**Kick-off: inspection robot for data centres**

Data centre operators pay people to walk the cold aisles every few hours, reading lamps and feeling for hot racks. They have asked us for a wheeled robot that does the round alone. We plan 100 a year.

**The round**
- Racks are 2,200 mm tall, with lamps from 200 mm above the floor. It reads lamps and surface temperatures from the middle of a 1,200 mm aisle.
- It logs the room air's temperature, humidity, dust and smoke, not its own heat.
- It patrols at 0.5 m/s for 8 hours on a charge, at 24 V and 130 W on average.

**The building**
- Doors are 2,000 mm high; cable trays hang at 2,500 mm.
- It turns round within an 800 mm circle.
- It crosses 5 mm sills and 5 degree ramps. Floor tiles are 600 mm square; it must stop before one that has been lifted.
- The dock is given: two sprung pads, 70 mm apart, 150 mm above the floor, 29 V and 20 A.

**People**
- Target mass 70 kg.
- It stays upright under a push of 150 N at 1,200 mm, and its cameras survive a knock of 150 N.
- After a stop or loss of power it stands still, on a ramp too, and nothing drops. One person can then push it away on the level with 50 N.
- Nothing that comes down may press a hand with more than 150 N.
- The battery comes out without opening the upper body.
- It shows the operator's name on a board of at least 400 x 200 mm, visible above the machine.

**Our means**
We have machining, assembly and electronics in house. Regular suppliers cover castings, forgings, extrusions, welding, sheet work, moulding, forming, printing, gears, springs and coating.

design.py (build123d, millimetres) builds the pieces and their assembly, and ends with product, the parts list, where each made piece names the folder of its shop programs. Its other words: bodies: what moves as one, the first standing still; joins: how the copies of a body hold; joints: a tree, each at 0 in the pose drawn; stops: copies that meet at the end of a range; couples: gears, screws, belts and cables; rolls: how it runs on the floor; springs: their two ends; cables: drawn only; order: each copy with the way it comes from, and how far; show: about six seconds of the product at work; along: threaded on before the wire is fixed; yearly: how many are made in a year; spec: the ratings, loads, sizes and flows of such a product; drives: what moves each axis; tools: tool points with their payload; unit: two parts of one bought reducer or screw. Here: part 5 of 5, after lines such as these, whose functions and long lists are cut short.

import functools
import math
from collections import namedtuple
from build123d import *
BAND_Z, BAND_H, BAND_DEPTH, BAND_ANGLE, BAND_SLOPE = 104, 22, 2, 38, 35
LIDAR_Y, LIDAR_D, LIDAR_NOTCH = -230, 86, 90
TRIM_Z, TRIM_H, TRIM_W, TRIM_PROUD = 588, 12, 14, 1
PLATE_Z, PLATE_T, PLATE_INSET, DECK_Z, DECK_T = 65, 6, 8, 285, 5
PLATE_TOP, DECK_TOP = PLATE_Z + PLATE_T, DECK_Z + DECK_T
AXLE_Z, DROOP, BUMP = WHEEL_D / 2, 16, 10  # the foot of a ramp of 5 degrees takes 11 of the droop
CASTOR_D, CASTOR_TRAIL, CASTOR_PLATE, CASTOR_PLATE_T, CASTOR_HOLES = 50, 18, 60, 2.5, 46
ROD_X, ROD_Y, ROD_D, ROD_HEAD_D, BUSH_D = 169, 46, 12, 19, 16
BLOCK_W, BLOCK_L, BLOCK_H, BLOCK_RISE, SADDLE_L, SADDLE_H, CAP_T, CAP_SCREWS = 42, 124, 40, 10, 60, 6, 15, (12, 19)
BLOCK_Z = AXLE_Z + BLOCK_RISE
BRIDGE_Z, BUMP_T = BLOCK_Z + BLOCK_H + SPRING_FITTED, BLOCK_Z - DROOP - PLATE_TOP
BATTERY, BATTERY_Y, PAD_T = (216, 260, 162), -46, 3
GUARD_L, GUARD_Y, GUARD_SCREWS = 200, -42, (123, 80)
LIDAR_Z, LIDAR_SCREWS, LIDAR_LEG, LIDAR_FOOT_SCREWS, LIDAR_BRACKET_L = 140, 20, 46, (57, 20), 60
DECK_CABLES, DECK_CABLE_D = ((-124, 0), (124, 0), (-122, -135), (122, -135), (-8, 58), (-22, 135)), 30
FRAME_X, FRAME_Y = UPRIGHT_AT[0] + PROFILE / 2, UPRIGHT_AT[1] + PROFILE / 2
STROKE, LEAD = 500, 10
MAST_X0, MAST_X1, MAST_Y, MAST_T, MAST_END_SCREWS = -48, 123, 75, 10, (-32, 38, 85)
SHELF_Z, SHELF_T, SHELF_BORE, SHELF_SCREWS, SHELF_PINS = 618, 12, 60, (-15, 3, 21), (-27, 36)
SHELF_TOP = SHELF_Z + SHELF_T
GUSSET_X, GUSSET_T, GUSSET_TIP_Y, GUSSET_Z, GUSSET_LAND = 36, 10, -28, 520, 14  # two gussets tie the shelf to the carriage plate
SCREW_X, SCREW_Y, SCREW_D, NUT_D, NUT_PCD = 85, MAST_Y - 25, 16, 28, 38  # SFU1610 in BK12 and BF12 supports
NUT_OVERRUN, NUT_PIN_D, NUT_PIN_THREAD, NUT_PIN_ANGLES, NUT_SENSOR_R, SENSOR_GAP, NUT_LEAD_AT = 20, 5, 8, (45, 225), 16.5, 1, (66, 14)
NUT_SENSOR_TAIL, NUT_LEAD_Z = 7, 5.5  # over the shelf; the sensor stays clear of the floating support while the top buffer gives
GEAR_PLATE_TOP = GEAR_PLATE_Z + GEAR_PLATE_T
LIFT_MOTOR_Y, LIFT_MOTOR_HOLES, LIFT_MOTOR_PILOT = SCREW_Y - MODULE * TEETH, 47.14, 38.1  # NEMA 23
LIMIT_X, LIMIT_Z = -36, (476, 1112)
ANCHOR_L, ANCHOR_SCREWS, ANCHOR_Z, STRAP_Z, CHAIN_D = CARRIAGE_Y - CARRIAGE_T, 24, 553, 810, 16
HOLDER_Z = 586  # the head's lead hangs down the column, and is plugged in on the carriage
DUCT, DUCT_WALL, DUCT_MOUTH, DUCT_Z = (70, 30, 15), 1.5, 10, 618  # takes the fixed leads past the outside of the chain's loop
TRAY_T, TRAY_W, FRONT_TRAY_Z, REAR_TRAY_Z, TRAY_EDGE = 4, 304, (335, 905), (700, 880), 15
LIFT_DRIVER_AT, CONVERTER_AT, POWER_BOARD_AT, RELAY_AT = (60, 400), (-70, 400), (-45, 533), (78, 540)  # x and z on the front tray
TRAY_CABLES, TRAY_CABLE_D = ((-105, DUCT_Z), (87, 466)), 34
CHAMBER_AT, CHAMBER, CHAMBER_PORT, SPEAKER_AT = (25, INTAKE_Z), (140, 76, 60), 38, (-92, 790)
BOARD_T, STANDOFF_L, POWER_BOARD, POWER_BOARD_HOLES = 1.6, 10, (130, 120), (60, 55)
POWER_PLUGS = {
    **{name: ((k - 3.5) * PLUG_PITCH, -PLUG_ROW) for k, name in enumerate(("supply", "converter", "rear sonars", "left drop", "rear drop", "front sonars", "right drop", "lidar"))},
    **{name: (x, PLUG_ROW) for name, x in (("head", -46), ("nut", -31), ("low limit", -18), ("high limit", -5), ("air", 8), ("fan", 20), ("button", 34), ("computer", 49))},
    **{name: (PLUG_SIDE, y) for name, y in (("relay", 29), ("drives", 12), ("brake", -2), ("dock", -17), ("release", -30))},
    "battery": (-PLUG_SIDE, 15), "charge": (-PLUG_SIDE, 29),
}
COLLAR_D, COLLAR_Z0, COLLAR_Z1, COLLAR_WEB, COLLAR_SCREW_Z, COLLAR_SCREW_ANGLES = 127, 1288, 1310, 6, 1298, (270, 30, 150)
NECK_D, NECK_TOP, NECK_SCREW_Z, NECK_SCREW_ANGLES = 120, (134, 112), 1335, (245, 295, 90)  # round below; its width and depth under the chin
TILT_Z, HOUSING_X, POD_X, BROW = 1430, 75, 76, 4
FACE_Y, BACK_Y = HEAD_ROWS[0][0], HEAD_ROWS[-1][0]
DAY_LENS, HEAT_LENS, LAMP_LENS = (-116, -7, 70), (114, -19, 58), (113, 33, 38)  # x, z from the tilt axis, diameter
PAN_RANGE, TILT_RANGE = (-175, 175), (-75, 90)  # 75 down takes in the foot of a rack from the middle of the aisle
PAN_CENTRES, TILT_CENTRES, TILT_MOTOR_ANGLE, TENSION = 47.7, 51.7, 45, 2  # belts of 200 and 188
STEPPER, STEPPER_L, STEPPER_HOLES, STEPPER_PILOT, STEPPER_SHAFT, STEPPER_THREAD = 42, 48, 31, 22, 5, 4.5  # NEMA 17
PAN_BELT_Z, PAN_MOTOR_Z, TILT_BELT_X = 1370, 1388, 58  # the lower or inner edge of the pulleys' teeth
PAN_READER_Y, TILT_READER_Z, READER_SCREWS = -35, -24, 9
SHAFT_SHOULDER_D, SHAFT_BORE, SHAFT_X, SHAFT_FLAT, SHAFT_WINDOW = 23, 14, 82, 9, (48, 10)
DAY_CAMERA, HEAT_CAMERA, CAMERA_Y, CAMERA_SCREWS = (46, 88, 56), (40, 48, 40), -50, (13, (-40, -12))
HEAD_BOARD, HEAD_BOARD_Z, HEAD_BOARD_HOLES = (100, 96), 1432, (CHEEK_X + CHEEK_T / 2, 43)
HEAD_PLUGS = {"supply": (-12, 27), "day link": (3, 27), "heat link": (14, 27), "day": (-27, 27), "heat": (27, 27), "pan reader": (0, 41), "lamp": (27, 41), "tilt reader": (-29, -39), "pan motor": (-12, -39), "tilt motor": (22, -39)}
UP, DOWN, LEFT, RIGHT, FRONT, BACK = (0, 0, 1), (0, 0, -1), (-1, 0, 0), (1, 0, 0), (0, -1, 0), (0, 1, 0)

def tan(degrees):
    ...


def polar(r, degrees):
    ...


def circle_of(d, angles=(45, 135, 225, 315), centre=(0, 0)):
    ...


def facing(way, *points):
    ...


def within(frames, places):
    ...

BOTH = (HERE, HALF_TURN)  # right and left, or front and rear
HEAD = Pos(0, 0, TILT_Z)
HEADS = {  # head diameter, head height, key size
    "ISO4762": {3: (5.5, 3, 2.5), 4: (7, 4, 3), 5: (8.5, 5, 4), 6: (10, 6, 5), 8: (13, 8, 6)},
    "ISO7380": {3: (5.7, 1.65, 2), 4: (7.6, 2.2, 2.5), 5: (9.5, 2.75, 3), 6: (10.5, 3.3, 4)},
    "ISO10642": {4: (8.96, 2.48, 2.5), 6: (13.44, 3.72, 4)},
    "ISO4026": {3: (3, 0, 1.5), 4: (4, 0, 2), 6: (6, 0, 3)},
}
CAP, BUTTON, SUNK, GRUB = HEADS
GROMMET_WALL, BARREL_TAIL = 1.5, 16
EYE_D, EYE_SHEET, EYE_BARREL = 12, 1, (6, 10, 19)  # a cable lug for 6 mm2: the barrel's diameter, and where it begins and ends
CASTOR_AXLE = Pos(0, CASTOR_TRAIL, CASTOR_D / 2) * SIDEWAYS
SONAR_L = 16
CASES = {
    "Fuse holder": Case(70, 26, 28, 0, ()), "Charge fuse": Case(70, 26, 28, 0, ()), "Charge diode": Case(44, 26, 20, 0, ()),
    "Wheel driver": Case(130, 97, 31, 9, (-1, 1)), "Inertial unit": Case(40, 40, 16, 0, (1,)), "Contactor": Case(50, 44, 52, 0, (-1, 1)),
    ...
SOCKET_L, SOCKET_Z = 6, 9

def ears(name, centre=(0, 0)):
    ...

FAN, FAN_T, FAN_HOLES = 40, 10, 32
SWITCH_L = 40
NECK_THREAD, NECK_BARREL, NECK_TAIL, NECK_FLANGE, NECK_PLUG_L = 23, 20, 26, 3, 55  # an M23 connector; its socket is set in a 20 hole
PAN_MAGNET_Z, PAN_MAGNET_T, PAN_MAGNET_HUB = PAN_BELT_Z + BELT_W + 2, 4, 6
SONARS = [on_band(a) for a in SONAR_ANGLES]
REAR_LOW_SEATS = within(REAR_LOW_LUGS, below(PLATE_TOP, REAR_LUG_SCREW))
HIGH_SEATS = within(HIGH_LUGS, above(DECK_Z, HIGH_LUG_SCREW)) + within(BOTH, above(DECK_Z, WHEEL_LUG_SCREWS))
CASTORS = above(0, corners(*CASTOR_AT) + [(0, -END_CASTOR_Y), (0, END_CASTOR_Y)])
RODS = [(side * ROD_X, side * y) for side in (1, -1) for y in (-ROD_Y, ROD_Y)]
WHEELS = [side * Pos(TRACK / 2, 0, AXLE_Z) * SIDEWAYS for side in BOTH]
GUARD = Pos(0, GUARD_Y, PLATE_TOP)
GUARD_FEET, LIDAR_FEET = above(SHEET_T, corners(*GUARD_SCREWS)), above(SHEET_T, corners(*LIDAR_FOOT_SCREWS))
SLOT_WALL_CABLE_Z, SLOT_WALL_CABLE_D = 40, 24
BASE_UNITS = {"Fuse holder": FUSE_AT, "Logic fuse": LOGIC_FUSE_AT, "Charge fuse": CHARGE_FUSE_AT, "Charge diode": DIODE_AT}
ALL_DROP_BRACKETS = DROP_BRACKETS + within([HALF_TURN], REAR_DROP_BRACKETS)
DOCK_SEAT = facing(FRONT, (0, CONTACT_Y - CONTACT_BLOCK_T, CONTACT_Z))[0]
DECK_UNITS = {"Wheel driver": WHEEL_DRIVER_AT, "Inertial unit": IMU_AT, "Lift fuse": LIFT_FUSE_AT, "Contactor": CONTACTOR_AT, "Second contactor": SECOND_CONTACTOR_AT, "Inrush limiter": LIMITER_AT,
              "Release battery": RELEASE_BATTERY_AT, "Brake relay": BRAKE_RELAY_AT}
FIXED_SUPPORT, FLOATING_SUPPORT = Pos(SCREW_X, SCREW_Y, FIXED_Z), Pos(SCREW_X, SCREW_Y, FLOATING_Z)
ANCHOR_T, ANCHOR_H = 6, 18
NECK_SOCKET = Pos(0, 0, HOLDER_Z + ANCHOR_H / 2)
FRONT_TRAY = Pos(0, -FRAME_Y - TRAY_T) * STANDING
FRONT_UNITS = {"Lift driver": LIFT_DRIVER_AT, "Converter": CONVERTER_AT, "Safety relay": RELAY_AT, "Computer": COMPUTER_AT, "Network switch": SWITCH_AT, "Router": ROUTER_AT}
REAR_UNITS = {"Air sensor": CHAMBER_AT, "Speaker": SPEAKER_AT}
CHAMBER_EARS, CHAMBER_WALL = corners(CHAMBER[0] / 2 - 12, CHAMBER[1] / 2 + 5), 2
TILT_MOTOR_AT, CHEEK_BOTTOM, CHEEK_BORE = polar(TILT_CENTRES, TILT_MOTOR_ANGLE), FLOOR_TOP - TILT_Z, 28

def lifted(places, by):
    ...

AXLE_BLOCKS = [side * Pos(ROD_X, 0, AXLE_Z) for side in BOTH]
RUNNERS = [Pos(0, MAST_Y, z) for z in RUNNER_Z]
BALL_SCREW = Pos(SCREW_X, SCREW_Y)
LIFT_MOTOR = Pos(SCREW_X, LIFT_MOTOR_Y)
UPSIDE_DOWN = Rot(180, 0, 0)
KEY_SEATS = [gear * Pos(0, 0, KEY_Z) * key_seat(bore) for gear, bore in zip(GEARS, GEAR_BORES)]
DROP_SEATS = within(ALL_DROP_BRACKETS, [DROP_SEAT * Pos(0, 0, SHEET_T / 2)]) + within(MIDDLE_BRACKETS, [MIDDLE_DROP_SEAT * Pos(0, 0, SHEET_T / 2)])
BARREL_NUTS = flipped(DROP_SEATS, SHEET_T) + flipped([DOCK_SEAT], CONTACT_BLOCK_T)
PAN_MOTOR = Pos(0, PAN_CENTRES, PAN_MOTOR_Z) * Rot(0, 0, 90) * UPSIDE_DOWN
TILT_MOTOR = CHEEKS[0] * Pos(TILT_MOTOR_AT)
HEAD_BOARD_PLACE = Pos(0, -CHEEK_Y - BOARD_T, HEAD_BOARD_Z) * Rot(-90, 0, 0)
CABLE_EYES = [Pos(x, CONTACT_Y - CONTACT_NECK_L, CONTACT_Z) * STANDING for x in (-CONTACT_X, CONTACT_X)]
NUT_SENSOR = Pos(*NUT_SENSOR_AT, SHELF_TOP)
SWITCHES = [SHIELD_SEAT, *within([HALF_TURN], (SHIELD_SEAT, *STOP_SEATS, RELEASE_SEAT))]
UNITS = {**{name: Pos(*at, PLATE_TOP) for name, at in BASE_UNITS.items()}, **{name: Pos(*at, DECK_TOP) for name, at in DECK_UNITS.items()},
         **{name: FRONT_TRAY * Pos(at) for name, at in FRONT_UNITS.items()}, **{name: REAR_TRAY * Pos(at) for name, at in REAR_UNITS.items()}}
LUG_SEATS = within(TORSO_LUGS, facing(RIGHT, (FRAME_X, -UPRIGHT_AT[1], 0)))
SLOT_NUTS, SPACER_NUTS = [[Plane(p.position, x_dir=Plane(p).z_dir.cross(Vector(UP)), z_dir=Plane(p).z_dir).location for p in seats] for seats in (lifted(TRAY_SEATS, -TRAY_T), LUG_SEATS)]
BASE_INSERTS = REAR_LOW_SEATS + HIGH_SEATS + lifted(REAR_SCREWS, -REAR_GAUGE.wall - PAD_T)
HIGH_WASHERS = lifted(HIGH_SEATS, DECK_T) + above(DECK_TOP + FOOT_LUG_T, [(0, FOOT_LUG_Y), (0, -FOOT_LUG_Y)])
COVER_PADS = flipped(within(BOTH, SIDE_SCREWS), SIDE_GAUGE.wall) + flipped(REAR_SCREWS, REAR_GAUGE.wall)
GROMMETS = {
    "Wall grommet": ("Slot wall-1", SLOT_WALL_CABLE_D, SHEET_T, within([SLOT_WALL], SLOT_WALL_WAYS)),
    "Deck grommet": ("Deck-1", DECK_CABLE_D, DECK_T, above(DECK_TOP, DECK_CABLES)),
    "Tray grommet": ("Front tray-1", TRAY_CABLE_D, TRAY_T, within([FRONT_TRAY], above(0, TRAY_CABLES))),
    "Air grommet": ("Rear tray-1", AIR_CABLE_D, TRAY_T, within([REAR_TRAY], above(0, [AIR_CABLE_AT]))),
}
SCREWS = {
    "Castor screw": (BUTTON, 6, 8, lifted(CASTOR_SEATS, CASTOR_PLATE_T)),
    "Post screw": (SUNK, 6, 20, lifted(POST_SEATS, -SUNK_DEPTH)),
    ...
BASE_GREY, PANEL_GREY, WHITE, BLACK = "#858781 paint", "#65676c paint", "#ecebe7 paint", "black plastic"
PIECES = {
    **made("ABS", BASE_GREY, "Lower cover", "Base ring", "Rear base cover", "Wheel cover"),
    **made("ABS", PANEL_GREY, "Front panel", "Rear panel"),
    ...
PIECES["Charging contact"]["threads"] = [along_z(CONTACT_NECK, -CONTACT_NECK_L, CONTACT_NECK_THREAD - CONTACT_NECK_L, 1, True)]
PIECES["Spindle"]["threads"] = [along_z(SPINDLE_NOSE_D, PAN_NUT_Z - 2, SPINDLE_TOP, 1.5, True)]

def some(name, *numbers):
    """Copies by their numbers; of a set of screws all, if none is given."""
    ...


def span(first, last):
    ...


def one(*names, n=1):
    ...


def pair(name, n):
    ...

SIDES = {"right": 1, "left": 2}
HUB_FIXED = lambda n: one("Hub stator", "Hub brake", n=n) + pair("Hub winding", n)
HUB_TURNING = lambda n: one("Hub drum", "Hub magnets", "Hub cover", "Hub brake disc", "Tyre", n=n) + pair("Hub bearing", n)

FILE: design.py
BODIES = {
    "base": one("Base plate"),
    **{f"{side} carrier": one("Axle block", "Axle cap", n=n) + pair("Bush", n) + HUB_FIXED(n) + some("Cap screw", *span(4 * n - 3, 4 * n)) for side, n in SIDES.items()},
    **{f"{side} wheel": HUB_TURNING(n) for side, n in SIDES.items()},
    **{f"castor {part} {n}": one(f"Castor {part}", n=n) for n in span(1, len(CASTORS)) for part in ("fork", "wheel")},
    "lift screw": one("Ball screw", "Fixed rings", "Floating ring", "Circlip", "Screw lock nut", "Screw gear", "Screw key", "Gear set screw", "Gear washer", "Gear end screw"),
    "lift rotor": one("Lift rotor", "Motor gear", "Motor key") + one("Gear set screw", "Gear washer", "Gear end screw", n=2),
    "nut": one("Ball nut"),
    "column": one("Carriage plate", "Shelf", "Nut sensor", "Column foot", "Column", "Collar", "Stop pin", "Spindle", "Bearing sleeve", "Pan pulley", "Pan nut", "Pan magnet", "Pulley set screw")
    + pair("Runner", 1) + pair("Gusset", 1) + pair("Nut pin", 1) + pair("Shelf pin", 1) + pair("Pan inner ring", 1) + some("Chain anchor", 2) + some("Anchor screw", *span(3, 6)) + one("Socket holder", "Neck socket", "Socket nut", "Neck plug")
    + [copy for name in ("Runner", "Shelf", "Gusset", "Foot", "Column", "Collar", "Spindle") for copy in some(f"{name} screw")],
    "head": one("Pan hub", "Neck", "Yoke floor", "Motor bridge", "Pan belt", "Tilt belt", "Pan reader", "Tilt reader", "Head board", "Face housing", "Back housing", "Sign", "Sign disc")
    + [copy for name in ("Pan outer ring", "Tilt outer ring", "Cheek", "Cheek pin", "Head stator") for copy in pair(name, 1)] + some("Motor washer", *span(1, 4))
    + [copy for name in ("Yoke", "Neck", "Pan motor", "Motor bridge", "Tilt motor", "Reader", "Head board", "Housing") for copy in some(f"{name} screw")],
    "pan rotor": one("Head rotor", "Motor pulley", "Motor set screw"),
    "tilt rotor": one("Head rotor", "Motor pulley", "Motor set screw", n=2),
    "pods": one("Tilt shaft", "Tilt pulley", "Tilt magnet", "Right cradle", "Left cradle", "Thermal camera", "Day camera", "Right eye", "Left eye", "Thermal window", "Day window", "Lamp")
    + [copy for name in ("Tilt inner ring", "Pod hub", "Pod") for copy in pair(name, 1)] + some("Pulley set screw", 2) + some("Small insert", *span(1, 4))
    + [copy for name in ("Hub set", "Cradle", "Camera", "Pod") for copy in some(f"{name} screw")],
}


def joined(how, host, copies):
    return [[copy, host, how] for copy in copies]


def bed_of(boss):
    return boss.replace("-", " bed-")


def bonded(host, bosses):
    return [[bed_of(boss), other, "glue"] for boss in bosses for other in (host, boss)]


# Each cover of the base: the way it comes from, its bosses with their inserts, and the screws of its low bosses
BASE_COVERS = {
    "Lower cover-1": (FRONT, {"Low lug-1": (), "Low lug-2": ()}, (1, 2)),
    "Base ring-1": (FRONT, {"High lug-1": (3,), "High lug-2": (4,)}, ()),
    "Wheel cover-1": (RIGHT, {"Side lug-1": (), "Side lug-2": (), "Wheel lug-1": (7, 8)}, (3, 4)),
    "Wheel cover-2": (LEFT, {"Side lug-3": (), "Side lug-4": (), "Wheel lug-2": (9, 10)}, (5, 6)),
}
REAR_LUGS = {"Rear low lug-1": (1, 11), "Rear low lug-2": (2, 12), "Rear high lug-1": (5, 13), "Rear high lug-2": (6, 14)}
REAR_PADS = span(13, 16)
COVER_SONARS = {"Lower cover-1": span(1, 3), "Rear base cover-1": span(4, 6)}
ENDS = {1: (FRONT, "Front panel-1"), 2: (BACK, "Rear panel-1")}
SKIRT_LUGS, PANEL_LUGS = lambda n: span(6 * n - 5, 6 * n - 4), lambda n: span(6 * n - 3, 6 * n)

JOINS = [
    *[j for host, (_, lugs, _) in BASE_COVERS.items() for j in bonded(host, lugs)],
    *[j for lugs in (*[lugs for _, lugs, _ in BASE_COVERS.values()], REAR_LUGS) for host, numbers in lugs.items() if numbers for j in joined("press", host, some("Lug insert", *numbers))],  # knurled and set hot
    *joined("glue", "Rear base cover-1", some("Cover pad", *REAR_PADS)), ["Snout seal-1", "Air chamber-1", "glue"],
    *[j for host, numbers in COVER_SONARS.items() for j in joined("glue", host, some("Sonar", *numbers))],
    *[j for n in ENDS for j in ([f"Trim-{n}", f"Skirt-{n}", "glue"], *bonded(f"Skirt-{n}", one("Foot lug", n=n) + some("Torso lug", *SKIRT_LUGS(n))))],
    *[j for n, (_, panel) in ENDS.items() for j in bonded(panel, some("Torso lug", *PANEL_LUGS(n)))],
    *[j for n in (1, 2) for j in joined("glue", f"Side cover-{n}", some("Cover pad", *span(6 * n - 5, 6 * n)))],
    *[j for n in (1, 2) for j in joined("press", f"Axle block-{n}", pair("Bush", n))],
    *[[f"Hub stator-{n}", f"Axle cap-{n}", "clamp"] for n in (1, 2)],
    *[[f"{axis} outer ring-{n}", seat, "press"] for n in (1, 2) for axis, seat in (("Pan", "Pan hub-1"), ("Tilt", f"Cheek-{n}"))],
    *[[f"{axis} inner ring-{n}", seat, "press"] for n in (1, 2) for axis, seat in (("Pan", "Spindle-1"), ("Tilt", "Tilt shaft-1"))],
    *joined("press", "Ball screw-1", one("Fixed rings", "Floating ring")),  # push fits, kept by the lock nut and the circlip
    *joined("press", "Yoke floor-1", pair("Cheek pin", 1)), *joined("press", "Shelf-1", pair("Shelf pin", 1)), ["Stop pin-1", "Collar-1", "press"],  # m6 in H7 with retaining compound
    ["Circlip-1", "Ball screw-1", "snap"], *[j for name, (host, _, _, places) in GROMMETS.items() for j in joined("snap", host, some(name, *span(1, len(places))))],
    *joined("press", "Right cradle-1", pair("Small insert", 1)), *joined("press", "Left cradle-1", pair("Small insert", 2)), *joined("press", "Air chamber-1", some("Small insert", *span(5, 8))),  # set hot
    ["Battery pad-1", "Battery stop-1", "glue"], ["Wiper-1", "Guide ring-1", "glue"], ["Tilt magnet-1", "Tilt shaft-1", "glue"],
    ["Right eye-1", "Pod-1", "glue"], ["Left eye-1", "Pod-2", "glue"], *joined("glue", "Right eye-1", one("Thermal window", "Lamp")), ["Day window-1", "Left eye-1", "glue"],
    ["Sign-1", "Back housing-1", "glue"], ["Sign disc-1", "Sign-1", "glue"], ["Placard-1", "Front panel-1", "glue"],  # double-sided tape
]


def joint(name, kind, on, moves, place, axis, *limits):
    return {"name": name, "type": kind, "on": on, "moves": moves, "at": list(place.position), "axis": list(axis), **({"range": list(limits)} if limits else {})}


JOINTS = [
    *[joint(f"{side} suspension", "slide", "base", f"{side} carrier", AXLE_BLOCKS[n - 1], UP, -DROOP, BUMP) for side, n in SIDES.items()],
    *[joint(f"{side} wheel", "hinge", f"{side} carrier", f"{side} wheel", WHEELS[n - 1], RIGHT) for side, n in SIDES.items()],
    *[joint(f"castor swivel {n}", "hinge", "base", f"castor fork {n}", p * Pos(0, 0, CASTOR_D + 6), UP) for n, p in enumerate(CASTORS, 1)],
    *[joint(f"castor wheel {n}", "hinge", f"castor fork {n}", f"castor wheel {n}", p * CASTOR_AXLE, RIGHT) for n, p in enumerate(CASTORS, 1)],
    joint("lift", "slide", "base", "nut", BALL_SCREW * Pos(0, 0, SHELF_Z), UP, 0, STROKE),
    joint("nut overrun", "slide", "nut", "column", RUNNERS[0], UP, 0, NUT_OVERRUN) | {"holds_by": "load"},  # the column lies on the nut, until something holds it up
    joint("lift screw", "hinge", "base", "lift screw", FIXED_SUPPORT, UP),
    joint("lift rotor", "hinge", "base", "lift rotor", LIFT_MOTOR * Pos(0, 0, GEAR_PLATE_TOP), UP),
    joint("pan", "hinge", "column", "head", Pos(0, 0, NECK_SCREW_Z), UP, *PAN_RANGE),
    joint("pan rotor", "hinge", "head", "pan rotor", PAN_MOTOR, DOWN),
    joint("tilt", "hinge", "head", "pods", HEAD, LEFT, *TILT_RANGE),
    joint("tilt rotor", "hinge", "head", "tilt rotor", TILT_MOTOR, LEFT),
]

# ---------------------------------------------------------------- cables, all
BEND, LANE = 4, 8  # bend radius in diameters; how far a cable lies from the middle of its hole
RED, DARK, GREY, BLUE, YELLOW = "#b3261e plastic", "black rubber", "grey plastic", "#2f62ad plastic", "yellow plastic"
NEAR, OVER = -FRAME_Y - TRAY_T - SOCKET_Z, -144  # y of the front tray's sockets, and of the cables that pass over its units
UNDER, LOW, BEHIND = DECK_Z - 20, PLATE_TOP + SLOT_WALL_CABLE_Z, FRAME_Y - 20  # under the deck, through the slot wall, behind the trays
LEFT_HOLE, RIGHT_HOLE = DECK_CABLES[2:4]


def cable(d, finish, *way):
    """From socket to socket round its corners; a body's name says what carries the places after it."""
    body, corners_on = "base", []
    for item in way:
        if isinstance(item, str):
            body = item
        elif isinstance(item, Location):
            ends = [(body, item.position), (body, (item * Pos(0, 0, BEND * d + 2)).position)]
            corners_on += ends[::-1] if corners_on else ends
        else:
            corners_on.append((body, Vector(item)))
    ways = [(b - a).normalized() for (_, a), (_, b) in zip(corners_on, corners_on[1:])]
    through = [(*corners_on[0], ways[0])]
    for (body, corner), before, after in zip(corners_on[1:], ways, ways[1:]):
        reach = BEND * d * tan(before.get_angle(after) / 2)
        if reach > 0.1:
            through += [(body, corner - before * reach, before), (body, corner + after * reach, after)]
    through.append((*corners_on[-1], ways[-1]))
    return {"d": d, "finish": finish, "through": [[body, [round(v, 2) for v in at], [round(v, 4) for v in heading]] for body, at, heading in through]}


def end(way, *point):
    return facing(way, point)[0]


def socket(name, side, k):
    case = CASES[name]
    return UNITS[name] * end((0, side, 0), 18 * (k - (case.length // 20 - 1) / 2), side * (case.width / 2 + SOCKET_L), SOCKET_Z)

def plug(name):
    return FRONT_TRAY * Pos(*POWER_BOARD_AT, STANDOFF_L + BOARD_T) * Pos(POWER_PLUGS[name])


def head_plug(name):
    return HEAD_BOARD_PLACE * Pos(*HEAD_PLUGS[name], BOARD_T)


def battery_pole(x):
    return end(BACK, x, BATTERY_Y + BATTERY[1] / 2 + 14, PLATE_TOP + BATTERY[2] - 40)


def rear_of(place, length, x=0):
    return place * Pos(x, 0, -length) * UPSIDE_DOWN


def out_from(place, y=OVER):
    """From a socket of the power board straight out."""
    return [place, (place.position.X, y, place.position.Z)]


def down_through(hole, lane, z):
    x, y = circle_of(2 * LANE, [lane], hole)[0]
    return [(x, OVER, DECK_TOP + 90), (x, y, DECK_TOP + 30), (x, y, z)]


def to_the_nose(hole, lane):
    """Down through the deck and forward through the slot wall."""
    x, rise = polar(LANE - 2, lane)
    return [*down_through(hole, lane, LOW + rise), (hole[0] + x, -200, LOW + rise)]


def back_through(hole, lane, depth=BEHIND):
    x, z = circle_of(2 * LANE, [lane], hole)[0]
    return [(x, OVER, z), (x, -depth, z)]


def past_the_chain(lane, row):
    """Back through the tray, and along the duct, outside the chain's loop."""
    (x, _, z), side, level, clear_of = (way := back_through(TRAY_CABLES[0], lane))[0], DUCT[2] / 2 - FRAME_X, DUCT_Z + 5 * row, DUCT[0] / 2 + 14
    return [way[0], (x, -clear_of, z), (side, -clear_of, level), (side, clear_of, level), (CHAIN_X + 12, clear_of, level)]


def to_the_rear(lane, x):
    """Down through the deck, and back over the battery."""
    return [*down_through(LEFT_HOLE, lane, UNDER), (x, -60, UNDER), (x, 150, UNDER)]


def into_shaft(x, y, z):
    """Over a bight that pays out as the pods tilt, and through the window of the tilt shaft into its bore."""
    side = math.copysign(1, x)
    return [(x, -42, TILT_Z + 14), (x, -19, TILT_Z + 14), (x, -19, TILT_Z - 25), "pods", (side * 8, y, TILT_Z - 24), (side * 20, y, TILT_Z + z)]


SONAR_ENDS = [[rear_of(p, SONAR_L, x) for x in (-3, 3)] for p in within(BOTH, SONARS)]
DROP_ENDS, DOCK_END = lifted(DROP_SEATS, BARREL_TAIL), DOCK_SEAT * Pos(0, 0, BARREL_TAIL)
LIMIT_ENDS = [end(BACK, LIMIT_X, MAST_Y + MAST_T + 16, z) for z in LIMIT_Z]
FUSE_ENDS, LOGIC_FUSE_ENDS, CHARGE_FUSE_ENDS, DIODE_ENDS, LIFT_FUSE_ENDS = [
    [UNITS[name] * Pos(side * (CASES[name].length / 2 - 10), 0, CASES[name].height) for side in (-1, 1)] for name in (*BASE_UNITS, "Lift fuse")]
CONTACT_ENDS = [eye * end(BACK, 0, EYE_BARREL[2], EYE_BARREL[0] / 2) for eye in CABLE_EYES]
CHAIN_X = ANCHOR_L - FRAME_X
HEAD_LEADS = ((-4.5, 5, DARK, "supply"), (0, 4, BLUE, "day link"), (4.5, 4, BLUE, "heat link"))  # side by side in chain and column: x, diameter, colour, socket

# Rails
#   battery, 40 A    20 to 29.2 V: 40 A fuse, live side of the first contactor
#   29 V, 20 A       charge: the two contacts, a diode that leaves them dead off the dock, a 30 A fuse, battery
#   battery, drives  behind two contactors in series and the inrush limiter: wheel driver (2 x 15 A, 30 A peak); behind a 7.5 A fuse, lift driver (5 A)
#   battery, logic   6 A: 7.5 A fuse, main switch, then the fuses of the power board: converter 2.4 A, head 1.2 A, 24 V and 5 V regulators 1.4 A
#   24 V, 2.5 A      regulator on the power board (9 to 36 V in): safety relay, contactor coils, lift brake, lidar, fan, drop, limit and nut sensors,
#                    button lamp, the release battery's charger
#   24 V, 0.8 Ah     release battery with its own fuse: release switch, brake relay, both wheel brakes (0.9 A, for 45 minutes)
#   12 V, 10 A       converter: computer 3.3 A, router 0.5 A, network switch 0.3 A
#   5 V, 0.5 A       power board (9 to 72 V in): sonars, air and dock sensors and its own 3.3 V; computer's USB: inertial unit, speaker
#   12 V, 1 A, 5 V   head board (15 to 42 V in): cameras and lamp; ring encoders and its own 3.3 V
# Drives and inputs
#   hub motors with their encoders: wheel driver; lift motor with its encoder: lift driver
#   CAN: head board (terminated), power board with short branches to computer and battery, lift driver, wheel driver (terminated)
#   wheel brakes (6 N m each; a ramp of 5 degrees asks 3): 24 V outputs of the wheel driver, through the brake relay at rest; a stop or any loss of power applies them
#   release switch: opens both channels of the stop circuit and pulls the brake relay, which lays the brakes on the release battery;
#     the robot can then be pushed with some 25 N, with a stop pressed, the main battery flat, a fuse blown or the driver dead
#   lift brake: transistor on the power board, fed through the safety relay, so that a stop applies it
#   pan and tilt motors (1.2 A): two 45 V, 1.5 A stepper modules on the head board, which also reads both ring encoders
#   stop buttons: two channels to the safety relay; it drops both contactors and the head's enable line; the yellow button resets it,
#     through the contactors' mirror contacts, so that a welded one bars the restart
#   the power board switches the safety relay's own supply. The nut sensor and a watchdog (0.2 s) cut it by wire; the controller cuts it for a drop,
#     an obstacle inside the stopping distance, a jolt or a wheel current that tells of a collision, or a silent computer
#   battery's gauge: CAN, power board, which also measures the rail; charge diode's status and dock sensor: power board
#   sonars: two RS-485 chains, each with a TVS array at its socket; drop, limit, nut and air sensors, fan and yellow button: power board
#   network switch, one port each: day camera, thermal camera, computer, lidar, router
# On neither board does a plug fit a socket of another voltage: JST PH carries only 5 V and data, and the higher rails differ in series (XH, VH, GH) or in their number of poles
CABLES = [
    # battery, charge and drives
    cable(5, RED, battery_pole(24), (70, 135, 170), FUSE_ENDS[0]),
    cable(5, RED, FUSE_ENDS[1], (160, 129, 252), (-22, 129, 252), (-22, 129, 375), (144, 200, 375), socket("Contactor", 1, 1)),
    cable(5, RED, socket("Contactor", -1, 0), socket("Second contactor", -1, 1)),
    cable(5, RED, socket("Second contactor", -1, 0), socket("Inrush limiter", -1, 1)),
    cable(5, RED, socket("Inrush limiter", -1, 0), socket("Wheel driver", 1, 0)),
    cable(5, DARK, battery_pole(-24), (-9, 120, UNDER - 10), (-9, 66, UNDER - 10), socket("Wheel driver", 1, 2)),
    cable(4, RED, CONTACT_ENDS[0], (-75, 190, 190), DIODE_ENDS[1]),
    cable(4, RED, DIODE_ENDS[0], (-162, 138, 125), (-182, 108, 125), CHARGE_FUSE_ENDS[0]),
    cable(4, RED, CHARGE_FUSE_ENDS[1], (-70, 150, 170), (-8, 150, 193), battery_pole(-8)),
    cable(4, DARK, CONTACT_ENDS[1], battery_pole(8)),
    *[cable(6, DARK, f"{name} carrier", end((-side, 0, 0), side * (ROD_X - BLOCK_W / 2), 0, AXLE_Z), "base", (side * 124, 45, 170), (side * 124, 0, UNDER - 15), (side * 124, 0, 330), (side * 98, -90, 299),
            socket("Wheel driver", -1, k)) for name, side, k in (("right", 1, 5), ("left", -1, 0))],
    cable(2.5, "green plastic", battery_pole(-32), (-GUARD_SCREWS[0], 100, 130), GUARD * GUARD_FEET[2] * Pos(0, 0, HEADS[BUTTON][5][1])),  # bonds the frame to minus
    cable(3, RED, socket("Wheel driver", -1, 4) * Pos(3, 0), (40, -100, 340), (70, -112, 340), LIFT_FUSE_ENDS[1]),
    cable(3, RED, LIFT_FUSE_ENDS[0], (40, OVER, 350), (36, OVER, 460), socket("Lift driver", 1, 0) * Pos(3, 0)),
    cable(4, DARK, socket("Wheel driver", -1, 3), (22, -110, 322), (28, OVER, 345), (28, OVER, 464), socket("Lift driver", 1, 0) * Pos(-3, 0)),
    cable(5, DARK, socket("Lift driver", 1, 3), end(FRONT, 87, LIFT_MOTOR_Y - 28.5, 466)),
    cable(3, GREY, *out_from(plug("drives"), -135), (45, -135, 490), socket("Lift driver", 1, 1)),
    cable(3, GREY, socket("Lift driver", 1, 2), (69, OVER + 6, 464), (50, OVER + 6, 345), (8, -120, 334), (-9, -95, 315), socket("Wheel driver", -1, 2)),
    cable(3, DARK, *out_from(plug("brake"), -135), (40, -135, 470), (78, -135, 462), (78, -BEHIND, 462), end(FRONT, SCREW_X, LIFT_MOTOR_Y - 27, 545)),
    # wheel brakes and their release
    *[cable(2, DARK, f"{name} carrier", end((-side, 0, 0), side * (ROD_X - BLOCK_W / 2), -4, AXLE_Z), "base", (side * 124, 38, 170), (side * 124, -7, UNDER - 15), (side * 124, -7, 322), *way, socket("Brake relay", 1, k))
      for name, side, k, way in (("right", 1, 2, [(112, -105, 326), (-40, -105, 326)]), ("left", -1, 0, [(-112, -105, 310)]))],
    cable(3, DARK, socket("Wheel driver", -1, 1) * Pos(5, 0), socket("Brake relay", 1, 1)),
    cable(3, DARK, *out_from(plug("release"), -150), (83, -150, 360), socket("Release battery", 1, 1)),
    cable(3, RED, socket("Release battery", 1, 0), (45, -156, 335), (-45, -215, 340), socket("Brake relay", -1, 2)),
    cable(4, GREY, socket("Brake relay", -1, 0), (-88, -219, 345), (-112, -100, 314), (-112, 60, 345), (-120, 118, 620), (-120, 118, 895), rear_of(SWITCHES[4], SWITCH_L, 4)),
    # logic supply
    cable(3, RED, FUSE_ENDS[1] * Pos(0, 7), LOGIC_FUSE_ENDS[1]),
    cable(4, RED, LOGIC_FUSE_ENDS[0], (142, 142, 245), (-22, 142, 245), (-22, 142, 400), (-110, 125, 620), (-110, 125, 900), rear_of(SWITCHES[1], SWITCH_L, 5)),
    cable(4, RED, rear_of(SWITCHES[1], SWITCH_L, -5), (70, 135, 900), (70, 135, 560), (-70, 112, 420), (-105, 60, 360), (-100, -80, 322), (-100, OVER, 322), *out_from(plug("supply") * Pos(-2, 0))[::-1]),
    cable(4, DARK, socket("Wheel driver", -1, 1), (-60, OVER, 322), *out_from(plug("supply") * Pos(2, 0))[::-1]),
    cable(4, GREY, *out_from(plug("converter")), (-70, OVER, 339), socket("Converter", -1, 1)),
    cable(4, DARK, socket("Converter", 1, 2), (30, -112, 475), (33, -112, 590), socket("Computer", -1, 6)),
    cable(3, DARK, socket("Converter", 1, 0), (-128, NEAR, 470), (-128, NEAR, 790), socket("Network switch", -1, 0)),
    cable(3, DARK, socket("Converter", 1, 1), (-132, -112, 474), (-132, -112, 790), (40, -125, 790), socket("Router", -1, 3)),
    # data
    cable(3, GREY, *out_from(plug("computer"), -135), (-18, -135, 620), socket("Computer", -1, 3)),
    cable(4, BLUE, socket("Computer", 1, 0), socket("Network switch", -1, 3)),
    cable(4, BLUE, socket("Network switch", -1, 5), socket("Router", -1, 0)),
    cable(3, DARK, socket("Inertial unit", 1, 1), (9, -95, 325), (-5, -130, 345), (-5, -130, 470), (27, -130, 490), (27, -130, 610), socket("Computer", -1, 5)),
    cable(4, BLUE, socket("Network switch", -1, 4), (-10, -135, 780), (125, -135, 780), (128, OVER, 560), *to_the_nose(RIGHT_HOLE, 0), (70, -190, LOW + 8), (4, -190, LOW + 8), end(DOWN, 4, LIDAR_Y, LIDAR_Z)),
    cable(3, DARK, *out_from(plug("lidar")), *to_the_nose(RIGHT_HOLE, 90), (60, -192, LOW), (-4, -192, LOW), (-4, LIDAR_Y, LOW - 10), end(DOWN, -4, LIDAR_Y, LIDAR_Z)),
    cable(3, DARK, socket("Computer", -1, 0), *past_the_chain(315, -2), (-60, 110, 660), (92, 105, 690), end(DOWN, 92, 105, 765)),
    # sensors of the base
    cable(3, GREY, *out_from(plug("front sonars")), *to_the_nose(RIGHT_HOLE, 180), SONAR_ENDS[2][1]),
    cable(3, GREY, *out_from(plug("rear sonars")), *to_the_rear(180, -104), (-120, 175, 220), (-120, 175, 100), (-120, 203, 100), (-120, 203, 185), (-128, 230, 185), SONAR_ENDS[5][1]),  # with a loop, to unplug the cover
    *[cable(2.5, GREY, SONAR_ENDS[k + 1][0], (x, y, BAND_Z), SONAR_ENDS[k][1]) for k, x, y in ((0, -60, -268), (1, 60, -268), (3, 70, 264), (4, -70, 264))],
    *[cable(3, DARK, *out_from(plug(name) * Pos(x, 0)), *down_through(hole, lane, UNDER), DROP_ENDS[k])
      for k, (name, x, hole, lane) in enumerate((("left drop", -2, LEFT_HOLE, 270), ("left drop", 2, LEFT_HOLE, 315), ("right drop", -2, RIGHT_HOLE, 225), ("right drop", 2, RIGHT_HOLE, 315)))],
    cable(3, DARK, *out_from(plug("rear drop") * Pos(2, 0)), *to_the_rear(90, -92), (90, 175, UNDER), DROP_ENDS[4]),
    cable(3, DARK, *out_from(plug("rear drop") * Pos(-2, 0)), *to_the_rear(135, -98), DROP_ENDS[5]),
    cable(3, DARK, *out_from(plug("right drop") * Pos(6, 0)), *down_through(RIGHT_HOLE, 270, UNDER - 15), DROP_ENDS[6]),
    cable(3, DARK, *out_from(plug("rear drop") * Pos(6, 0)), *down_through(RIGHT_HOLE, 135, UNDER), (80, -60, UNDER), (80, 150, UNDER), DROP_ENDS[7]),
    cable(3, GREY, *out_from(plug("battery")), *to_the_rear(45, -86), (32, 150, 215), battery_pole(32)),
    cable(2.5, GREY, *out_from(plug("charge")), *to_the_rear(225, -110), UNITS["Charge diode"] * Pos(0, 8, CASES["Charge diode"].height)),
    cable(4, GREY, *out_from(plug("dock")), *to_the_rear(0, -80), (0, 195, 200), DOCK_END),
    # torso: limits, air, buttons and the stop circuit
    cable(3, DARK, *out_from(plug("low limit")), *past_the_chain(270, -1), (-70, 115, 540), LIMIT_ENDS[0]),
    cable(3, DARK, *out_from(plug("high limit")), *past_the_chain(180, 2), (-90, 60, 920), (-70, 115, 1060), LIMIT_ENDS[1]),
    cable(2.5, GREY, *out_from(plug("air")), *past_the_chain(0, 1), (-75, 60, 800), (-75, 107, 800), end(LEFT, -51, 107, 800)),
    cable(3, DARK, *out_from(plug("fan")), *past_the_chain(225, 0), (-70, 160, 690), end(DOWN, -63, 159, CHAMBER_AT[1] - FAN / 2)),
    cable(3, GREY, *out_from(plug("button"), -160), (0, -160, 900), rear_of(SWITCHES[0], SWITCH_L)),
    cable(3, YELLOW, *out_from(plug("relay"), -135), (45, -135, 605), socket("Safety relay", 1, 0)),
    cable(3, YELLOW, socket("Safety relay", 1, 1), (125, -125, 612), (125, -125, 920), (-100, -125, 930), (-100, 60, 1000), rear_of(SWITCHES[3], SWITCH_L, 4)),
    cable(3, YELLOW, rear_of(SWITCHES[3], SWITCH_L, -4), rear_of(SWITCHES[2], SWITCH_L, 4)),
    cable(3, YELLOW, rear_of(SWITCHES[2], SWITCH_L, -4), rear_of(SWITCHES[4], SWITCH_L, -4)),
    cable(3, YELLOW, socket("Safety relay", -1, 0), (130, -112, 475), (130, -112, 322), (90, -75, 330), (-94, -75, 330), (-94, 90, 335), (-50, 196, 345), (20, 196, 330), socket("Second contactor", 1, 0)),
    cable(3, YELLOW, socket("Second contactor", 1, 1), socket("Contactor", 1, 0)),
    # to the head: supply, CAN and enable; an Ethernet link for each camera. They lie in the chain, and twist in the column
    *[cable(d, finish, *start, *back_through(TRAY_CABLES[0], lane), (CHAIN_X - x, -45, STRAP_Z + 32), Pos(CHAIN_X - x, 0, STRAP_Z + ANCHOR_H / 2))
      for (x, d, finish, _), lane, start in zip(HEAD_LEADS, (45, 90, 135), (out_from(plug("head")), *[(socket("Network switch", -1, k), (-124 + 9 * k, OVER - 6, 760)) for k in (2, 1)]))],
    # the nut sensor's lead shares the chain
    cable(2.5, DARK, *out_from(plug("nut")), *[(TRAY_CABLES[0][0], y, TRAY_CABLES[0][1]) for y in (OVER, -BEHIND)], (CHAIN_X, -52, STRAP_Z + 26), Pos(CHAIN_X, -5, STRAP_Z + ANCHOR_H / 2)),
    cable(2.5, DARK, "column", NUT_SENSOR * end(LEFT, -4, 0, NUT_LEAD_Z), (*NUT_LEAD_AT, SHELF_TOP + NUT_LEAD_Z), (*NUT_LEAD_AT, HOLDER_Z), (50, -24, 571), NECK_SOCKET * end(FRONT, 0, -NECK_BARREL / 2, 2 - NECK_TAIL)),
    {"d": CHAIN_D, "finish": BLACK, "through": [["base", [CHAIN_X, 0, STRAP_Z + ANCHOR_H / 2], list(DOWN)], ["base", [CHAIN_X, 0, STRAP_Z - ANCHOR_H / 2], list(DOWN)],
                                                *[["column", [0, 0, z], list(UP)] for z in (GUSSET_Z - CHAIN_D, ANCHOR_Z - ANCHOR_H / 2, NECK_SOCKET.position.Z - NECK_TAIL)]]},
    *[cable(d, finish, "column", NECK_SOCKET * Pos(x, 0, NECK_FLANGE + NECK_PLUG_L), (3 * x, 15, 800), (3 * x, -15, 1100), (x, 0, COLLAR_Z0 - 30), "head", (x, 0, HEAD_BOARD_Z - HEAD_PLUGS[name][1]), head_plug(name))
      for x, d, finish, name in HEAD_LEADS],
    # in the head
    cable(3, GREY, "head", head_plug("pan motor"), (-12, PAN_CENTRES, 1471), Pos(-12, PAN_CENTRES, PAN_MOTOR_Z + STEPPER_L)),
    cable(3, GREY, "head", head_plug("tilt motor"), end(FRONT, 22, TILT_MOTOR_AT[0] - STEPPER / 2, 1471)),
    cable(1.6, DARK, "head", head_plug("pan reader"), Pos(0, PAN_READER_Y, PAN_MAGNET_Z + PAN_MAGNET_T)),
    cable(2, DARK, "head", head_plug("tilt reader"), (-29, -37, 1467), (-62, -37, 1467), (-56, -30, 1390), end(DOWN, -56, 0, TILT_Z + TILT_READER_Z - 6)),
    cable(2.5, BLUE, "head", head_plug("day"), *into_shaft(-27, 0, 0), end(RIGHT, DAY_LENS[0] + DAY_CAMERA[0] / 2, 0, TILT_Z)),
    cable(2.5, BLUE, "head", head_plug("heat"), *into_shaft(27, 2, -2), (SHAFT_X + 4, 2, TILT_Z - 2), (95, 14, 1425), end(BACK, HEAT_LENS[0], CAMERA_Y + HEAT_CAMERA[1], TILT_Z + HEAT_LENS[1])),
    cable(2, DARK, "head", head_plug("lamp"), *into_shaft(33, -2, 2), (SHAFT_X + 4, -2, TILT_Z + 2), (100, -10, 1450), end(BACK, LAMP_LENS[0], FACE_Y + 20, TILT_Z + LAMP_LENS[1])),
]

# ---------------------------------------------------------------- order of assembly
AWAY = 1000


def put(way, *copies, travel=AWAY):
    return {"put": [c for item in copies for c in ([item] if isinstance(item, str) else item)], "from": [round(v, 6) for v in way], "travel": travel}


def along(path, *copies):
    return {"put": list(copies), "path": [list(move) for move in path]}


def laid(belt):
    return {"put": [belt], "in_place": "wound"}  # an endless belt, looped over its pulleys while one of them is still free


def bedded(way, bosses):
    return [{"put": [bed_of(boss) for boss in bosses], "in_place": "poured"}, put(way, bosses)]


def entered(name, places, numbers):
    """Each copy comes in along its own axis; those of one direction share a step."""
    ways = {}
    for n in numbers:
        ways.setdefault(tuple(round(v, 6) + 0 for v in Plane(places[n - 1]).z_dir), []).append(n)
    return [put(way, some(name, *same)) for way, same in ways.items()]


def driven(name, *numbers):
    return entered(name, SCREWS[name][3], numbers or span(1, len(SCREWS[name][3])))


def group(name, *steps):
    return {"group": name, "steps": list(steps)}


def opposite(way):
    return [-v for v in way]


UNIT_SCREWS = [name for name in UNITS for _ in ears(name)] + ["Air chamber"] * len(CHAMBER_EARS)


def fitted(way, *names):
    return [put(way, one(*names)), *driven("Unit screw", *[n for n, name in enumerate(UNIT_SCREWS, 1) if name in names])]


def drive_unit(side, n):
    return [
        group(f"{side} bridge", put(UP, f"Spring bridge-{n}"), put(UP, f"Mid post-{n}"), *driven("Bridge screw", 3 * n - 2)),
        group(f"{side} drive", put(UP, f"Axle block-{n}"), put(UP, pair("Bush", n)), put(DOWN, HUB_FIXED(n), HUB_TURNING(n)), put(DOWN, f"Axle cap-{n}"), *driven("Cap screw", *span(4 * n - 3, 4 * n)),
              put(UP, pair("Guide rod", n)), put(UP, pair("Spring", n)), put(UP, f"@{side} bridge"), *driven("Bridge screw", 3 * n - 1, 3 * n), put(DOWN, pair("Bump ring", n))),
        put(UP, f"@{side} drive"),
    ]


def sonar_steps(host):
    return [put(Plane(within(BOTH, SONARS)[n - 1]).z_dir * -1, f"Sonar-{n}") for n in COVER_SONARS.get(host, ())]


def high_lug_screws(*inserts):
    numbers = [n - len(REAR_LOW_SEATS) for n in inserts]
    return [put(UP, some("Lug washer", *numbers)), *driven("High lug screw", *numbers)] if numbers else []


def base_cover(host, way, lugs, low):
    name, inserts = host[:-2].lower() + host[-1], [n for each in lugs.values() for n in each]
    low_screws = [put(UP, some("Lug washer", *[len(HIGH_WASHERS) + n for n in low])), *driven("Low lug screw", *low)] if low else []
    return [group(name, put(UP, host), *bedded(opposite(way), list(lugs)), *entered("Lug insert", BASE_INSERTS, inserts), *sonar_steps(host)), put(way, f"@{name}"), *low_screws, *high_lug_screws(*inserts)]


def rear_lugs(way, kind):
    return [step for name in pair(kind, 1) for step in (group(name.lower(), put(UP, name), *entered("Lug insert", BASE_INSERTS, REAR_LUGS[name])), put(way, f"@{name.lower()}"))]


def spacers(*numbers):
    return [*driven("Spacer stud", *numbers), *entered("Spacer", LUG_SEATS, numbers)]


def skirt_steps(n):
    way, foot = ENDS[n][0], len(HIGH_SEATS) + n
    return [group(f"skirt {n}", put(UP, f"Skirt-{n}"), *bedded(opposite(way), one("Foot lug", n=n) + some("Torso lug", *SKIRT_LUGS(n))), put(UP, f"Trim-{n}")), along([(0, 0, 10), Vector(way) * AWAY], f"@skirt {n}"),
            *[along([(0, 0, TRIM_Z + 4 * TRIM_H - DECK_TOP), Vector(way) * AWAY], f"{name}-{foot}") for name in ("Lug washer", "High lug screw")], *spacers(*SKIRT_LUGS(n))]


def drop_sensor(n):
    outer = len(ALL_DROP_BRACKETS)
    bracket = f"Drop bracket-{n}" if n <= outer else f"Middle bracket-{n - outer}"
    return [group(f"drop sensor {n}", put(UP, bracket), *entered("Drop sensor", DROP_SEATS, [n]), *entered("Sensor nut", BARREL_NUTS, [n])), put(DOWN, f"@drop sensor {n}")]


def switch_steps(n, *copies):
    way = Plane(SWITCHES[n - 1]).z_dir
    return [put(way, *copies), put(-way, f"Switch nut-{n}")]


NUT_HEIGHTS = {f"{name}-{n}": round(p.position.Z) for name, places in (("Slot nut", SLOT_NUTS), ("Spacer nut", SPACER_NUTS)) for n, p in enumerate(places, 1)}
ORDER = [
    put(UP, "Base plate-1"),
    put(UP, some("Corner post", *span(1, 4))), *driven("Post screw"),
    *[put(DOWN, one("Castor plate", "Castor fork", "Castor wheel", n=n)) for n in span(1, len(CASTORS))], *driven("Castor screw"),
    *[step for side, n in SIDES.items() for step in drive_unit(side, n)],
    *driven("Rod screw"), *rear_lugs(UP, "Rear low lug"), *driven("Rear lug screw"),
    put(UP, "Slot wall-1", "Battery guard-1"), *driven("Bracket screw", *span(1, 8)), put(FRONT, "Wall grommet-1"),
    group("lidar", put(UP, "Lidar bracket-1"), put(UP, "Lidar-1"), *driven("Lidar screw")), put(UP, "@lidar"), *driven("Bracket screw", *span(9, 12)),
    *fitted(UP, *BASE_UNITS), put(BACK, "Battery-1"),
    group("stop", put(UP, "Battery stop-1"), put(FRONT, "Battery pad-1")), put(BACK, "@stop"), *driven("Battery stop screw"),
    group("contacts", put(UP, "Contact block-1"), put(FRONT, "Dock sensor-1"), put(BACK, f"Sensor nut-{len(BARREL_NUTS)}"), put(BACK, pair("Charging contact", 1)),
          *[put(FRONT, pair(name, 1)) for name in ("Wave washer", "Contact nut", "Cable eye", "Contact washer")], *driven("Contact screw", 1, 2)),
    put(UP, "@contacts"), *driven("Contact screw", 3, 4),

    group("socket", put(UP, "Socket holder-1"), put(UP, "Neck socket-1"), put(DOWN, "Socket nut-1")),
    group("gear plate", put(UP, "Gear plate-1"), put(UP, "Buffer-1"), put(UP, "Lift stator-1", "Lift rotor-1"), *driven("Lift motor screw")),
    group("carriage", put(UP, "Carriage plate-1"), put(FRONT, pair("Gusset", 1)), put(UP, "Shelf-1"), put(UP, pair("Shelf pin", 1)), *driven("Shelf screw"), *driven("Gusset screw"), put(UP, "Nut sensor-1")),
    group("lift", put(UP, "Mast-1"), put(FRONT, "Rail-1"), *driven("Rail screw"), put(UP, "Runner-1"), put(UP, "Runner-2"),
          put(FRONT, "Fixed support-1", "Fixed rings-1"), put(UP, "Ball screw-1", "Ball nut-1"), put(DOWN, "Screw lock nut-1"),
          put(UP, "@carriage"), *driven("Runner screw"), along([(0, 0, -70), (0, -AWAY, 0)], "Nut pin-2"), along([(0, 0, -70), (AWAY, 0, 0)], "Nut pin-1"),
          put(FRONT, "Chain anchor-2"), put(FRONT, "@socket"), *driven("Anchor screw", *span(3, 6)), put(UP, "Column foot-1"), *driven("Foot screw"),
          put(UP, "Floating support-1", "Floating ring-1"), put(UP, "Circlip-1"), *driven("Support screw"), put(DOWN, "@gear plate"), *driven("Gear plate screw"),
          put(Plane(KEY_SEATS[0]).z_dir, "Screw key-1"), put(Plane(KEY_SEATS[1]).z_dir, "Motor key-1"), along([(0, 0, -25), (0, -AWAY, 0)], "Screw gear-1"), put(DOWN, "Motor gear-1"),
          put(DOWN, pair("Gear washer", 1)), *driven("Gear end screw"), *driven("Gear set screw"), put(BACK, pair("Limit sensor", 1))),
    group("top", put(UP, "Top plate-1"), put(DOWN, "Buffer-2"), put(UP, "Guide ring-1"), *driven("Guide screw"), put(UP, "Wiper-1")),
    group("frame", put(UP, "Deck-1"), *[step for n in span(1, len(DROP_SEATS)) for step in drop_sensor(n)], *driven("Drop bracket screw"),
          put(UP, some("Deck grommet", *span(1, len(DECK_CABLES)))), *fitted(UP, *DECK_UNITS), put(UP, "@lift"), *driven("Mast screw", 1, 2, 3), put(UP, some("Upright", *span(1, 4))), *driven("Upright screw", *span(1, 4)),
          *[put(UP, [nut for nut, z in NUT_HEIGHTS.items() if z == level]) for level in sorted(set(NUT_HEIGHTS.values()))],
          put(UP, "@top"), *driven("Mast screw", 4, 5, 6), *driven("Upright screw", *span(5, 8)), put(UP, "Column-1"), *driven("Column screw")),
    put(UP, "@frame"), *driven("Deck screw"),

    group("front tray", put(UP, "Front tray-1"), put(FRONT, pair("Tray grommet", 1)),
          *fitted(FRONT, *FRONT_UNITS), put(FRONT, some("Standoff", *span(1, 4))), put(FRONT, "Power board-1"), *driven("Power board screw")),
    group("rear tray", put(UP, "Rear tray-1"), put(BACK, "Air grommet-1"),
          *fitted(BACK, *REAR_UNITS), *fitted(BACK, "Air chamber"), put(BACK, some("Small insert", *span(5, 8))), put(BACK, "Fan-1"), *driven("Fan screw"), put(BACK, "Snout seal-1")),
    group("strap", put(UP, "Chain strap-1"), put(RIGHT, "Chain anchor-1"), *driven("Anchor screw", 1, 2)),
    group("duct", put(UP, "Chain strap-2"), put(RIGHT, "Cable duct-1"), *driven("Duct screw")),
    put(FRONT, "@front tray"), put(BACK, "@rear tray"), put(LEFT, "@strap"), put(LEFT, "@duct"), *driven("Tray screw"),

    group("hub", put(UP, "Pan hub-1"), put(DOWN, "Pan outer ring-1", "Pan inner ring-1"), put(UP, "Bearing sleeve-1"), put(UP, "Pan outer ring-2", "Pan inner ring-2"),
          put(UP, "Yoke floor-1"), *driven("Yoke screw", 1, 2, 3), put(UP, pair("Cheek pin", 1))),
    group("pan motor", put(UP, "Motor bridge-1"), put(UP, "Head stator-1", "Head rotor-1"), *driven("Pan motor screw"), put(DOWN, "Motor pulley-1"), *driven("Motor set screw", 1)),
    group("right cheek", put(UP, "Cheek-1"), put(LEFT, "Tilt outer ring-1", "Tilt inner ring-1"), put(LEFT, "Head stator-2", "Head rotor-2"), put(RIGHT, some("Motor washer", *span(1, 4))),
          *driven("Tilt motor screw"), put(RIGHT, "Motor pulley-2"), *driven("Motor set screw", 2)),
    group("left cheek", put(UP, "Cheek-2"), put(RIGHT, "Tilt outer ring-2", "Tilt inner ring-2"), put(LEFT, "Tilt reader-1"), *driven("Reader screw", 3, 4)),
    group("tilt", put(UP, "Tilt shaft-1"), put(RIGHT, "@right cheek"), put(LEFT, "@left cheek"), put(RIGHT, "Tilt pulley-1"), laid("Tilt belt-1"),
          *driven("Pulley set screw", 2), put(LEFT, "Tilt magnet-1"), put(RIGHT, "Pod hub-1"), put(LEFT, "Pod hub-2"), *driven("Hub set screw")),
    group("right pod", put(UP, "Pod-1"), put(FRONT, "Right eye-1"), put(FRONT, "Thermal window-1", "Lamp-1")),
    group("left pod", put(UP, "Pod-2"), put(FRONT, "Left eye-1"), put(FRONT, "Day window-1")),
    group("head", put(UP, "Spindle-1"), put(UP, "@hub"), put(UP, "Pan pulley-1"), put(UP, "Pan magnet-1"), put(UP, "Pan nut-1"), *driven("Pulley set screw", 1),
          put(UP, "@pan motor"), laid("Pan belt-1"), *driven("Motor bridge screw"), put(UP, "Pan reader-1"), *driven("Reader screw", 1, 2),
          put(UP, "@tilt"), *driven("Yoke screw", *span(4, 7)), put(FRONT, "Head board-1"), *driven("Head board screw"), put(DOWN, "Neck-1"), *driven("Neck screw"),
          put(FRONT, "Face housing-1"), put(BACK, "Back housing-1"), *driven("Housing screw"),
          put(RIGHT, "Right cradle-1"), put(LEFT, "Left cradle-1"), *driven("Cradle screw"), put(BACK, some("Small insert", *span(1, 4))),
          put(UP, "Thermal camera-1", "Day camera-1"), *driven("Camera screw"), put(RIGHT, "@right pod"), put(LEFT, "@left pod"), *driven("Pod screw"),
          put(DOWN, "Collar-1"), put(DOWN, "Stop pin-1"), *driven("Spindle screw")),
    put(UP, "Neck plug-1"), put(UP, "@head"), *driven("Collar screw"),

    *[step for host, cover_of in BASE_COVERS.items() for step in base_cover(host, *cover_of)],
    *rear_lugs(BACK, "Rear high lug"), *high_lug_screws(5, 6),
    *skirt_steps(1), *skirt_steps(2),
    group("rear cover", put(UP, "Rear base cover-1"), *entered("Cover pad", COVER_PADS, REAR_PADS), *sonar_steps("Rear base cover-1")), put(BACK, "@rear cover"), *driven("Rear cover screw"),
    group("front panel", put(UP, "Front panel-1"), *bedded(BACK, some("Torso lug", *PANEL_LUGS(1))), *switch_steps(1, "Button body-1", "Button cap-1", "Button clip-1")),
    group("rear panel", put(UP, "Rear panel-1"), *bedded(FRONT, some("Torso lug", *PANEL_LUGS(2))), *switch_steps(2, "Main switch-1", "Main switch knob-1"),
          *switch_steps(3, "Stop button-1", "Stop cap-1"), *switch_steps(4, "Stop button-2", "Stop cap-2"), *switch_steps(5, "Release switch-1", "Release knob-1")),
    put(FRONT, "@front panel"), put(BACK, "@rear panel"), *spacers(*PANEL_LUGS(1), *PANEL_LUGS(2)),
    *[group(f"side {n}", put(UP, f"Side cover-{n}"), put(way, some("Cover pad", *span(6 * n - 5, 6 * n)))) for n, way in ((1, LEFT), (2, RIGHT))],
    put(RIGHT, "@side 1"), put(LEFT, "@side 2"), *driven("Side cover screw"),
    put(FRONT, "Placard-1"), put(BACK, "Sign-1"), put(FRONT, "Sign disc-1"),
]

product = {
    "name": "Data centre inspection robot",
    "yearly": 100,
    "pieces": PIECES,
    "bodies": BODIES,
    "joins": JOINS,
    "joints": JOINTS,
    "stops": [
        *[{"joint": f"{side} suspension", "at": at, "between": [f"Bush-{2 * n}", f"{stop}-{2 * n}"]} for side, n in SIDES.items() for at, stop in ((-DROOP, "Bump ring"), (BUMP, "Guide rod"))],
        {"joint": "lift", "at": 0, "between": ["Carriage plate-1", "Buffer-1"]}, {"joint": "lift", "at": STROKE, "between": ["Shelf-1", "Buffer-2"]},
        {"joint": "nut overrun", "at": 0, "between": ["Shelf-1", "Ball nut-1"]}, {"joint": "nut overrun", "at": NUT_OVERRUN, "between": ["Nut pin-1", "Ball nut-1"]},
    ],  # the stops of pan and tilt lie just beyond the controller's ranges
    "couples": [
        {"follows": "lift screw", "drive": "lift", "ratio": -360 / LEAD, "between": ["Ball screw-1", "Ball nut-1"], "unit": True},
        {"follows": "lift rotor", "drive": "lift screw", "ratio": -1, "between": ["Motor gear-1", "Screw gear-1"]},
        {"follows": "pan rotor", "drive": "pan", "between": ["Motor pulley-1", "Pan pulley-1"], "belt": "Pan belt-1"},
        {"follows": "tilt rotor", "drive": "tilt", "between": ["Motor pulley-2", "Tilt pulley-1"], "belt": "Tilt belt-1"},
    ],
    "springs": [{"copy": f"Spring-{k}", "from": ["base", [x, y, BRIDGE_Z]], "to": ["right carrier" if x > 0 else "left carrier", [x, y, BLOCK_Z + BLOCK_H]]} for k, (x, y) in enumerate(RODS, 1)],
    "rolls": {"along": list(FRONT), "wheels": [[f"{side} wheel", f"Tyre-{n}"] for side, n in SIDES.items()] + [[f"castor wheel {n}", f"Castor wheel-{n}"] for n in span(1, len(CASTORS))]},
    "drives": [
        *[{"joint": f"{side} wheel", "by": [f"Hub stator-{n}", f"Hub drum-{n}"], "rated": 5, "peak": 10, "speed": 337, "brake": True} for side, n in SIDES.items()],
        {"joint": "lift", "by": ["Lift stator-1", "Lift rotor-1"], "rated": 300, "peak": 600, "speed": 100, "brake": True},
        {"joint": "pan", "by": ["Head stator-1", "Head rotor-1"], "rated": 2, "peak": 2.5, "speed": 60},
        {"joint": "tilt", "by": ["Head stator-2", "Head rotor-2"], "rated": 1.5, "peak": 2, "speed": 45},
    ],
    "tools": [{"on": "Day camera-1", "at": [DAY_LENS[0], FACE_Y, TILT_Z + DAY_LENS[1]], "payload_kg": 0}],  # the cameras are its whole load
    "cables": CABLES,
    "order": ORDER,
    "show": [
        {"move": {"roll": 400}, "seconds": 1.5},
        {"move": {"pan": 80, "tilt": -65}, "seconds": 1.5},
        {"move": {"lift": STROKE, "tilt": 30}, "seconds": 2},
        {"move": {"pan": -100, "tilt": 0}, "seconds": 1.5},
        {"move": {"lift": 0, "pan": 0}, "seconds": 1.5},
    ],
    "spec": {"grams": 70000, "volts": 24, "watts": 130, "run_hours": 8},
}
